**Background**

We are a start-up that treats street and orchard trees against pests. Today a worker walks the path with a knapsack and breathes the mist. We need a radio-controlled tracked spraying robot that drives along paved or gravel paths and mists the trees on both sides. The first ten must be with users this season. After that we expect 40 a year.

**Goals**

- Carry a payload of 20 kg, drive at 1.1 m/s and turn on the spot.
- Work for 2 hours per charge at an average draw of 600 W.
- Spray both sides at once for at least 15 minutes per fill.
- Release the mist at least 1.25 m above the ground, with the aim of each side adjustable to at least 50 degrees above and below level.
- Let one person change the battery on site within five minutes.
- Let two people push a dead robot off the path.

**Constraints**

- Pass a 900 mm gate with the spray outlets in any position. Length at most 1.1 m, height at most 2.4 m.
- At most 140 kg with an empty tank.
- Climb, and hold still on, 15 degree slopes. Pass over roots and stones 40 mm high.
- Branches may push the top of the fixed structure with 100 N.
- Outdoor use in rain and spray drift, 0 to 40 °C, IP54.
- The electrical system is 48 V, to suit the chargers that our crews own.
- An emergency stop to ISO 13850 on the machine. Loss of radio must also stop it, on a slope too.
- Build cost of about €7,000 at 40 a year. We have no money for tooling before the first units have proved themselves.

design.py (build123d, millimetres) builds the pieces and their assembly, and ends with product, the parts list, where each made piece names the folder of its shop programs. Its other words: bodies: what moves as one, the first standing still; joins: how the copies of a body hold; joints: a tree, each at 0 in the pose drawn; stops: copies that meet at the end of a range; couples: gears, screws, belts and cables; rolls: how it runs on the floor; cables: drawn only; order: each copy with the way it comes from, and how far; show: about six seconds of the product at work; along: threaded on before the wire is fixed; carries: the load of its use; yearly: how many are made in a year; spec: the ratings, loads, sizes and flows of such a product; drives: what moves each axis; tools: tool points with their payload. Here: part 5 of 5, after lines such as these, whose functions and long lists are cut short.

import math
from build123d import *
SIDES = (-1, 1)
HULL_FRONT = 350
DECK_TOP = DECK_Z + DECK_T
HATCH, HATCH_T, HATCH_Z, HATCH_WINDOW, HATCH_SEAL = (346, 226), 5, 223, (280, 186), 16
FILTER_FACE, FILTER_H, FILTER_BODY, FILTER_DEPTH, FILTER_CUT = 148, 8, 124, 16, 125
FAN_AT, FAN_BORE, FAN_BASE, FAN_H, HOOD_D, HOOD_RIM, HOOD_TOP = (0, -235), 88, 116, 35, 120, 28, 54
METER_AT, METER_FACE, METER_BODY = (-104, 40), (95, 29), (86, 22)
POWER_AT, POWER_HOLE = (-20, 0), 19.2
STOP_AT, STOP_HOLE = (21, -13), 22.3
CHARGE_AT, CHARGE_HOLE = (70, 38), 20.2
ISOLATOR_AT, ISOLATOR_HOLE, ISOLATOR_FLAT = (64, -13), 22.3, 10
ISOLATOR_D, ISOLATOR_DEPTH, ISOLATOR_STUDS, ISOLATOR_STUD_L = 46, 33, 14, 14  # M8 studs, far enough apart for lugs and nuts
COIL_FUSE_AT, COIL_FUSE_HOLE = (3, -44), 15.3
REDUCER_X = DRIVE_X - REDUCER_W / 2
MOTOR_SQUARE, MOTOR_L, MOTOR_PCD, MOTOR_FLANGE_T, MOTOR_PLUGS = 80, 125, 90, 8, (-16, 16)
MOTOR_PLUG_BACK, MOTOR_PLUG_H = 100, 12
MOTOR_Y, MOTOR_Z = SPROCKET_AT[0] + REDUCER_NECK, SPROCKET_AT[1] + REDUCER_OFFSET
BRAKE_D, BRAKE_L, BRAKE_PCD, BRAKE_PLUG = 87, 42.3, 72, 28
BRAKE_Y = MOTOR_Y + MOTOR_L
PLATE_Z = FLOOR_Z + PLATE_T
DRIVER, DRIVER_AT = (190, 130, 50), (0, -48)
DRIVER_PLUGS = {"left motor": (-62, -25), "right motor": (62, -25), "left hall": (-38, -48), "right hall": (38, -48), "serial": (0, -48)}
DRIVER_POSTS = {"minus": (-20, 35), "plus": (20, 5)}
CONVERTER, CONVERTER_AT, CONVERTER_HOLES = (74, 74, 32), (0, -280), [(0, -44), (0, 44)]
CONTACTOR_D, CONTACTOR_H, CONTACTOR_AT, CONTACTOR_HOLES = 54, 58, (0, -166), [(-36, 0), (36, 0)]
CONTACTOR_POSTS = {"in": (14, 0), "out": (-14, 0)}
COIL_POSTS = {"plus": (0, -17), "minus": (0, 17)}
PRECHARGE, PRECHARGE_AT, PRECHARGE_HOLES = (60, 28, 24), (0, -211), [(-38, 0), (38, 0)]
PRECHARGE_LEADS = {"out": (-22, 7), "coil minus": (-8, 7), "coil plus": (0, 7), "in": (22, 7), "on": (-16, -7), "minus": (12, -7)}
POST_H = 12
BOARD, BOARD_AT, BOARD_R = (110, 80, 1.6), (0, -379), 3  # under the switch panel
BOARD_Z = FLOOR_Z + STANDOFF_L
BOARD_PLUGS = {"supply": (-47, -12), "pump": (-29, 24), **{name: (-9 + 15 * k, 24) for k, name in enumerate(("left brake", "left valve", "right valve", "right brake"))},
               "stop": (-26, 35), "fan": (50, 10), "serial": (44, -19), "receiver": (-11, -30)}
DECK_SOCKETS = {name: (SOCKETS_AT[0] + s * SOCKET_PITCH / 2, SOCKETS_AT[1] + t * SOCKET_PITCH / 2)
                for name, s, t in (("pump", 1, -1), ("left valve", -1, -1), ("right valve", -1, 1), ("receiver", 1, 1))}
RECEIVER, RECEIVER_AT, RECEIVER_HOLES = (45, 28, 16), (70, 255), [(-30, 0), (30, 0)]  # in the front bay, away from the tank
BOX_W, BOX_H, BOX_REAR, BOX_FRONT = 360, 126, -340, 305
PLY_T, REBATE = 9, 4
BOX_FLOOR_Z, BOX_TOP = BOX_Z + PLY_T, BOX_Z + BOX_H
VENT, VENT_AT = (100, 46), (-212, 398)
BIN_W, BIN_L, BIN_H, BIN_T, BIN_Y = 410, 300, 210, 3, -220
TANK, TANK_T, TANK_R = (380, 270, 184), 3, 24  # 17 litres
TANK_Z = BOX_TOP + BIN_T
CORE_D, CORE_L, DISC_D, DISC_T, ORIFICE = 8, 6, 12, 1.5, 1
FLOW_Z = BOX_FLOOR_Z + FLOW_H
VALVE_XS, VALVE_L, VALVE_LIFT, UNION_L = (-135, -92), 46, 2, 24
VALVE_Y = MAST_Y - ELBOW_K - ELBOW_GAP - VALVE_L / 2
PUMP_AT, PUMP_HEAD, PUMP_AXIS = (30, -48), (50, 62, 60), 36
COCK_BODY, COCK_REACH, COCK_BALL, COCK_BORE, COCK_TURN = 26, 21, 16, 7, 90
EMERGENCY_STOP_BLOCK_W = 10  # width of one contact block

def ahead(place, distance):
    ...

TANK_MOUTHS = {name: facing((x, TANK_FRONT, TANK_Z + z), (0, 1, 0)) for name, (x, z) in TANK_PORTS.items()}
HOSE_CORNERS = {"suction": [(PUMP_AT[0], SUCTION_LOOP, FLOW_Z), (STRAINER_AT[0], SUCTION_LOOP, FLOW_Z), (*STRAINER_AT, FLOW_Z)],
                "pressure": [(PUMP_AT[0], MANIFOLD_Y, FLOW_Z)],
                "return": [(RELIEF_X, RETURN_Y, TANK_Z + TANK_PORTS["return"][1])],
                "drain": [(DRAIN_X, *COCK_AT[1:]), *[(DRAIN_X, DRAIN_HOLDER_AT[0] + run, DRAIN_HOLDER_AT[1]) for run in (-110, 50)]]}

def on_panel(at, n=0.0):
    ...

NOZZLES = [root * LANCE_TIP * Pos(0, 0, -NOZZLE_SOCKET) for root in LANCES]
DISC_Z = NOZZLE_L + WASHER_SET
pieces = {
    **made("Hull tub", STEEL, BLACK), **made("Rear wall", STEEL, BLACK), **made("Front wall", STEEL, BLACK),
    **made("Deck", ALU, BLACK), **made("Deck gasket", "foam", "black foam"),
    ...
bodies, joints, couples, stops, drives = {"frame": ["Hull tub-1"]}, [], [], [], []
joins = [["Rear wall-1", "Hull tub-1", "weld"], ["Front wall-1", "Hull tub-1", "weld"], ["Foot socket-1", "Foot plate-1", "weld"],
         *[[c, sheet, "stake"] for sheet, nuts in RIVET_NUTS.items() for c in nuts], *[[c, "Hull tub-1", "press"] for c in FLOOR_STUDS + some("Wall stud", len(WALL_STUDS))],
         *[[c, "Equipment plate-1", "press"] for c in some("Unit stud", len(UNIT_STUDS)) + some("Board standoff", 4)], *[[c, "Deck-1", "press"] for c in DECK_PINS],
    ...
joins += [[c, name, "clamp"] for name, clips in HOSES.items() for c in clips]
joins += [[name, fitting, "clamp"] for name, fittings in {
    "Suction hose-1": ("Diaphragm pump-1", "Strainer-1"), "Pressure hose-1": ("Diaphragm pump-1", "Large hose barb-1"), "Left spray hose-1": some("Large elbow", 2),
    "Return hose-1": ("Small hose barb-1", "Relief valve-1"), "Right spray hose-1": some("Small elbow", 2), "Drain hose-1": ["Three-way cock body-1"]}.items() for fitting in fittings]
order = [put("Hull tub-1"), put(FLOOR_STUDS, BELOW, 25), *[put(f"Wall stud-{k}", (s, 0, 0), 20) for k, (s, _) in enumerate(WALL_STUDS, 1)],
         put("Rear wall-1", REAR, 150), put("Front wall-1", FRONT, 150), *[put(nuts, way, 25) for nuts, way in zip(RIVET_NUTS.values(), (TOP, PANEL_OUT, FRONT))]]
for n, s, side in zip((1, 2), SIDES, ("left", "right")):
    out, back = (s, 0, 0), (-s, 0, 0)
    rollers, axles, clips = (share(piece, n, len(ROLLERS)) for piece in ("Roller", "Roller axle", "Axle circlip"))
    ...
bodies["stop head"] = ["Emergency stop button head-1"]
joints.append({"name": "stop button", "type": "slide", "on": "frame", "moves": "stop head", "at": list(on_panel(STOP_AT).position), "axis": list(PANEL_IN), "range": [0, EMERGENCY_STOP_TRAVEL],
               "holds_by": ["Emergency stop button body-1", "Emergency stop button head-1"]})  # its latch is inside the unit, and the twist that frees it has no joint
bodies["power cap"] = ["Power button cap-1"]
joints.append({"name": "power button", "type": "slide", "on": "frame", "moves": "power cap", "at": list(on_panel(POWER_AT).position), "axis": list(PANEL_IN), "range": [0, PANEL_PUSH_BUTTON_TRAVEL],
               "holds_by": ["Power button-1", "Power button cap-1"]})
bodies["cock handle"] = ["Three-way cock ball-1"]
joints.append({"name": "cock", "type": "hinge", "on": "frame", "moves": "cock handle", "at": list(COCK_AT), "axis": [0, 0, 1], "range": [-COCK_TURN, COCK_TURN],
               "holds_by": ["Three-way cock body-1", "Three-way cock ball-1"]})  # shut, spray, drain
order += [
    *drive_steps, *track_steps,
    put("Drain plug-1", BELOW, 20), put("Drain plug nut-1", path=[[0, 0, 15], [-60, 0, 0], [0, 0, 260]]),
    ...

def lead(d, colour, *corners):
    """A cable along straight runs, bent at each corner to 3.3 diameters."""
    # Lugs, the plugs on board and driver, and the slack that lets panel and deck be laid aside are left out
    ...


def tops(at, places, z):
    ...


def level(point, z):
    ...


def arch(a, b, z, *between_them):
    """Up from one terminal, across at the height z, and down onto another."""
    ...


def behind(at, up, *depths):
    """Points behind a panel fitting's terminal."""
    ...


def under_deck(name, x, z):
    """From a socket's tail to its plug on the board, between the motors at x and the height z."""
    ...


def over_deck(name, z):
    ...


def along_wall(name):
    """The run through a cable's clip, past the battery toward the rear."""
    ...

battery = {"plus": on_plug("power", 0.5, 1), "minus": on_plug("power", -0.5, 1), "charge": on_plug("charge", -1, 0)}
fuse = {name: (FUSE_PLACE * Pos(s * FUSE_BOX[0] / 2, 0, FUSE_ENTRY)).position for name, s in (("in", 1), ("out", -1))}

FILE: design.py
driver, board = tops(DRIVER_AT, DRIVER_PLUGS | DRIVER_POSTS, PLATE_Z + DRIVER[2]), tops(BOARD_AT, BOARD_PLUGS, BOARD_Z + BOARD[2])
contactor, coil = (tops(CONTACTOR_AT, posts, PLATE_Z + CONTACTOR_H + POST_H) for posts in (CONTACTOR_POSTS, COIL_POSTS))
precharge = tops(PRECHARGE_AT, PRECHARGE_LEADS, PLATE_Z + PRECHARGE[2])
converter = tops(CONVERTER_AT, {"plus": (30, 31), "minus": (-30, 31), "enable": (-11, 31), "12 V": (-30, -31), "0 V": (-20, -31)}, PLATE_Z + CONVERTER[2])
coil_contact, rail_contact = ((STOP_AT[0] + s * EMERGENCY_STOP_BLOCK_W / 2, STOP_AT[1]) for s in SIDES)
motor_top, isolator_end = MOTOR_Z + MOTOR_SQUARE / 2 + MOTOR_PLUG_H, ISOLATOR_DEPTH + ISOLATOR_STUD_L

# Supply rails
#   48 V, 60 A: battery plug -> main fuse -> isolator -> contactor -> motor driver (2 x 50 A; each motor takes 20 A, 40 A at peak, and the driver holds the sum to 55 A), on 10 mm2 cable.
#   48 V, 2 A: isolator -> coil fuse -> power button -> stop button (first NC) -> precharge unit, converter's enable input and meter. Either button drops the contactor and the 12 V.
#     The precharge unit lies across the contactor: it charges the driver through 22 ohm (2.5 A at most), and feeds the coil only when the two sides are within 5 V.
#   12 V, 30 A: isolator -> converter -> control board, 10 A running and 23 A as the pump starts. It is fed ahead of the contactor, so motors that run downhill can't keep it alive.
#     The board's MOSFETs switch the pump (4.5 A, fuse 8 A), two brakes (1.7 A each to lift, then pulsed to a quarter of that power, fuses 3 A) and two valves (0.7 A each, fuses 1.5 A).
#     Brakes, valves, the fan (0.3 A) and the driver's enable input hang on the stop button's second NC, 5.1 A in all.
#   5 V, 0.2 A: the board's regulator feeds its controller and the radio receiver.
#   Each motor has a phase cable and a Hall and encoder cable to the driver; the board commands the driver over RS-485. Braking charges the pack;
#     on the driver's over-voltage alarm, as on loss of radio, the board drops the brakes. The charging socket goes to the battery's own charge port.
cables = [
    lead(7, "red", *arch(battery["plus"], fuse["in"], 268)),
    lead(7, "red", fuse["out"], level(fuse["out"], 150), level(fuse["out"] - (0, 40, 0), 150), *along_wall("plus"), (130, 20, 200), (50, -30, 206), (50, -240, 206), (ISOLATOR_AT[0], -290, 202),
         *behind(ISOLATOR_AT, -ISOLATOR_STUDS, 110, isolator_end)),
    lead(7, "red", *behind(ISOLATOR_AT, ISOLATOR_STUDS, isolator_end, 86), level(contactor["in"], 238), contactor["in"]),
    lead(7, "red", *arch(contactor["out"], driver["plus"], 215)),
    lead(7, "black", battery["minus"], level(battery["minus"], 285), level(battery["minus"] + (80, 0, 0), 285), *along_wall("minus"), (130, 30, 255), level(driver["minus"], 215), driver["minus"]),
    lead(7, "black", battery["charge"], battery["charge"] - (62, 0, 0), *along_wall("charge"), (-130, 30, 290), (-60, -10, 328), (10, -60, 328), (50, -280, 328), *behind(CHARGE_AT, 0, 52, 14)),
    lead(2.5, "red", *[on_panel((ISOLATOR_AT[0] - x, ISOLATOR_AT[1] + ISOLATOR_STUDS), -42).position for x in (4, 20)], on_panel((ISOLATOR_AT[0] - 20, COIL_FUSE_AT[1] - 4), -56).position,
         *behind(COIL_FUSE_AT, -4, 56, 36)),
    lead(2.5, "red", *behind(COIL_FUSE_AT, 4, 36, 56), *behind(POWER_AT, -5, 56, 34)),
    lead(2.5, "red", *behind(POWER_AT, 5, 34, 64), *behind(coil_contact, 12, 64, 47)),
    lead(2.5, "red", *behind(coil_contact, -12, 47, 60), (10, -315, 228), level(precharge["on"], 222), precharge["on"]),
    lead(2.5, "red", *behind(METER_AT, 5, 16, 32), (-60, -330, 285), (-58, -250, 200), level(precharge["on"] - (4, 0, 0), 175), precharge["on"] - (4, 0, 0)),
    lead(2.5, "black", *behind(METER_AT, -5, 16, 32), (-66, -335, 268), (-62, -255, 186), level(precharge["minus"] - (4, 0, 0), 162), precharge["minus"] - (4, 0, 0)),
    lead(2.5, "red", *arch(precharge["on"] + (4, 0, 0), converter["enable"], 156)),
    lead(2.5, "black", *arch(precharge["minus"], driver["minus"] + (6, 0, 0), 192, (36, -190), (36, -130), (4, -60))),
    *[lead(2.5, "red", precharge[name], level(precharge[name], contactor[name].Z - 6), contactor[name] + (0, -8, -6)) for name in ("in", "out")],
    lead(2.5, "red", *arch(precharge["coil plus"], coil["plus"], 194)),
    lead(2.5, "black", *arch(precharge["coil minus"], coil["minus"], 200, (-3, -180))),
    lead(3, "red", contactor["in"] + (8, 0, -3), contactor["in"] + (30, 0, -3), level(converter["plus"], contactor["in"].Z - 3), converter["plus"]),
    lead(3, "black", *arch(converter["minus"], driver["minus"] - (6, 0, 0), 196, (-30, -130))),
    lead(3.5, "red", *arch(converter["12 V"], board["supply"] + (0, 2.5, 0), 164)),
    lead(3.5, "black", *arch(converter["0 V"], board["supply"] - (0, 2.5, 0), 176, (-52, -335), (-58, -372))),
    *[lead(3, "red", *behind(rail_contact, 12 * s, 47, 80), *round_plugs, level(board["stop"] + (4 * s, 0, 0), 172 + 8 * s), board["stop"] + (4 * s, 0, 0))
      for s, round_plugs in zip(SIDES, ([(-14, -368, 184)], []))],
    lead(4, "grey", *arch(board["serial"], driver["serial"], 186, (60, -380), (58, -130))),
    lead(3.5, "black", (FAN_AT[0] + 10, FAN_AT[1], DECK_TOP), (FAN_AT[0] + 10, FAN_AT[1], 310), (36, -290, 262), level(board["fan"], 205), board["fan"]),
    *[cable for s, side in zip(SIDES, ("left", "right")) for cable in (
        lead(9, "orange", *arch(Vector(s * (REDUCER_X + MOTOR_PLUGS[1]), MOTOR_Y + MOTOR_PLUG_BACK, motor_top), driver[f"{side} motor"], 316)),
        lead(5, "grey", *arch(Vector(s * (REDUCER_X - MOTOR_PLUGS[1]), MOTOR_Y + MOTOR_PLUG_BACK, motor_top), driver[f"{side} hall"], 302)),
        lead(4, "black", *[(s * REDUCER_X, BRAKE_Y + BRAKE_PLUG, z) for z in (MOTOR_Z + BRAKE_D / 2 + 7, 291)], (s * 46, -140, 291), (s * 46, -300, 291),
             level(board[f"{side} brake"], 205), board[f"{side} brake"]))],
    lead(6, "black", *under_deck("pump", -26, 244)), lead(4.5, "grey", *under_deck("receiver", -13, 262)),
    lead(5, "black", *under_deck("left valve", 0, 286)), lead(5, "black", *under_deck("right valve", 14, 274)),
    lead(6, "black", *over_deck("pump", 446), (PUMP_AT[0] - 40, PUMP_AT[1], 446), (PUMP_AT[0] - 40, PUMP_AT[1], BOX_FLOOR_Z + PUMP_AXIS + 18)),
    *[lead(5, "black", *over_deck(name, FLOW_Z + 38), (x, DECK_SOCKETS[name][1], FLOW_Z + 38), (x, VALVE_Y - 27, FLOW_Z + 38)) for name, x in zip(("left valve", "right valve"), VALVE_XS)],
    lead(4.5, "grey", *over_deck("receiver", 426), *[(RECEIVER_AT[0] + 12, RECEIVER_AT[1], z) for z in (426, BOX_FLOOR_Z + RECEIVER[2])])]

product = {
    "name": "Tracked spraying robot",
    "yearly": 40,
    "pieces": pieces,
    "bodies": bodies,
    "joins": joins,
    "joints": joints,
    "stops": stops,
    "couples": couples,
    "drives": drives,
    "rolls": {"along": [0, 1, 0], "wheels": [["left drive", "Sprocket-1"], ["right drive", "Sprocket-2"]]},  # it is the tracks on these sprockets that meet the floor
    "tools": [{"on": "Tank-1", "at": [0, BIN_Y, TANK_Z + TANK[2] / 2], "payload_kg": 20}],
    "carries": [{"on": ["Bin-1"], "newtons": 200}],
    "cables": cables,
    "order": order,
    "show": [{"move": {"left lance": 60, "right lance": -45}, "seconds": 1.2},
             {"move": {"left valve": VALVE_LIFT, "right valve": VALVE_LIFT}, "seconds": 0.3},
             {"move": {"roll": 1320}, "seconds": 3, "steady": True},
             {"move": {"left lance": 0, "right lance": 15}, "seconds": 1.2},
             {"move": {"left valve": 0, "right valve": 0}, "seconds": 0.3}],
    "spec": {"grams": 105000, "size": [702, 974, 2100], "volts": 48, "watts": 600, "run_hours": 2, "ip": 54, "use": "vehicle, outdoor, wet",
             "loads": [{"in": "Manifold-1", "bar": 6.5}],
             "flows": [*[{"of": "water", "bar": 6, "in": list(TANK_MOUTHS["outlet"].position), "out": list(ahead(nozzle, DISC_Z + DISC_T / 2)), "bore": 1,
                          "open": {f"{side} valve": VALVE_LIFT}, "shut": {f"{side} valve": 0}} for side, nozzle in zip(("left", "right"), NOZZLES)],
                       {"of": "water", "bar": 0.02, "in": list(TANK_MOUTHS["outlet"].position), "out": list(Vector(HOSE_CORNERS["drain"][-1]) - (0, 3, 0)), "bore": 6,
                        "open": {"cock": COCK_TURN}, "shut": {"cock": 0}},
                       {"of": "air", "bar": 0.001, "in": [0, HULL_FRONT - FILTER_DEPTH, HATCH_Z], "out": [(PLY_T - BOX_W) / 2, *VENT_AT], "bore": 20}]},
}
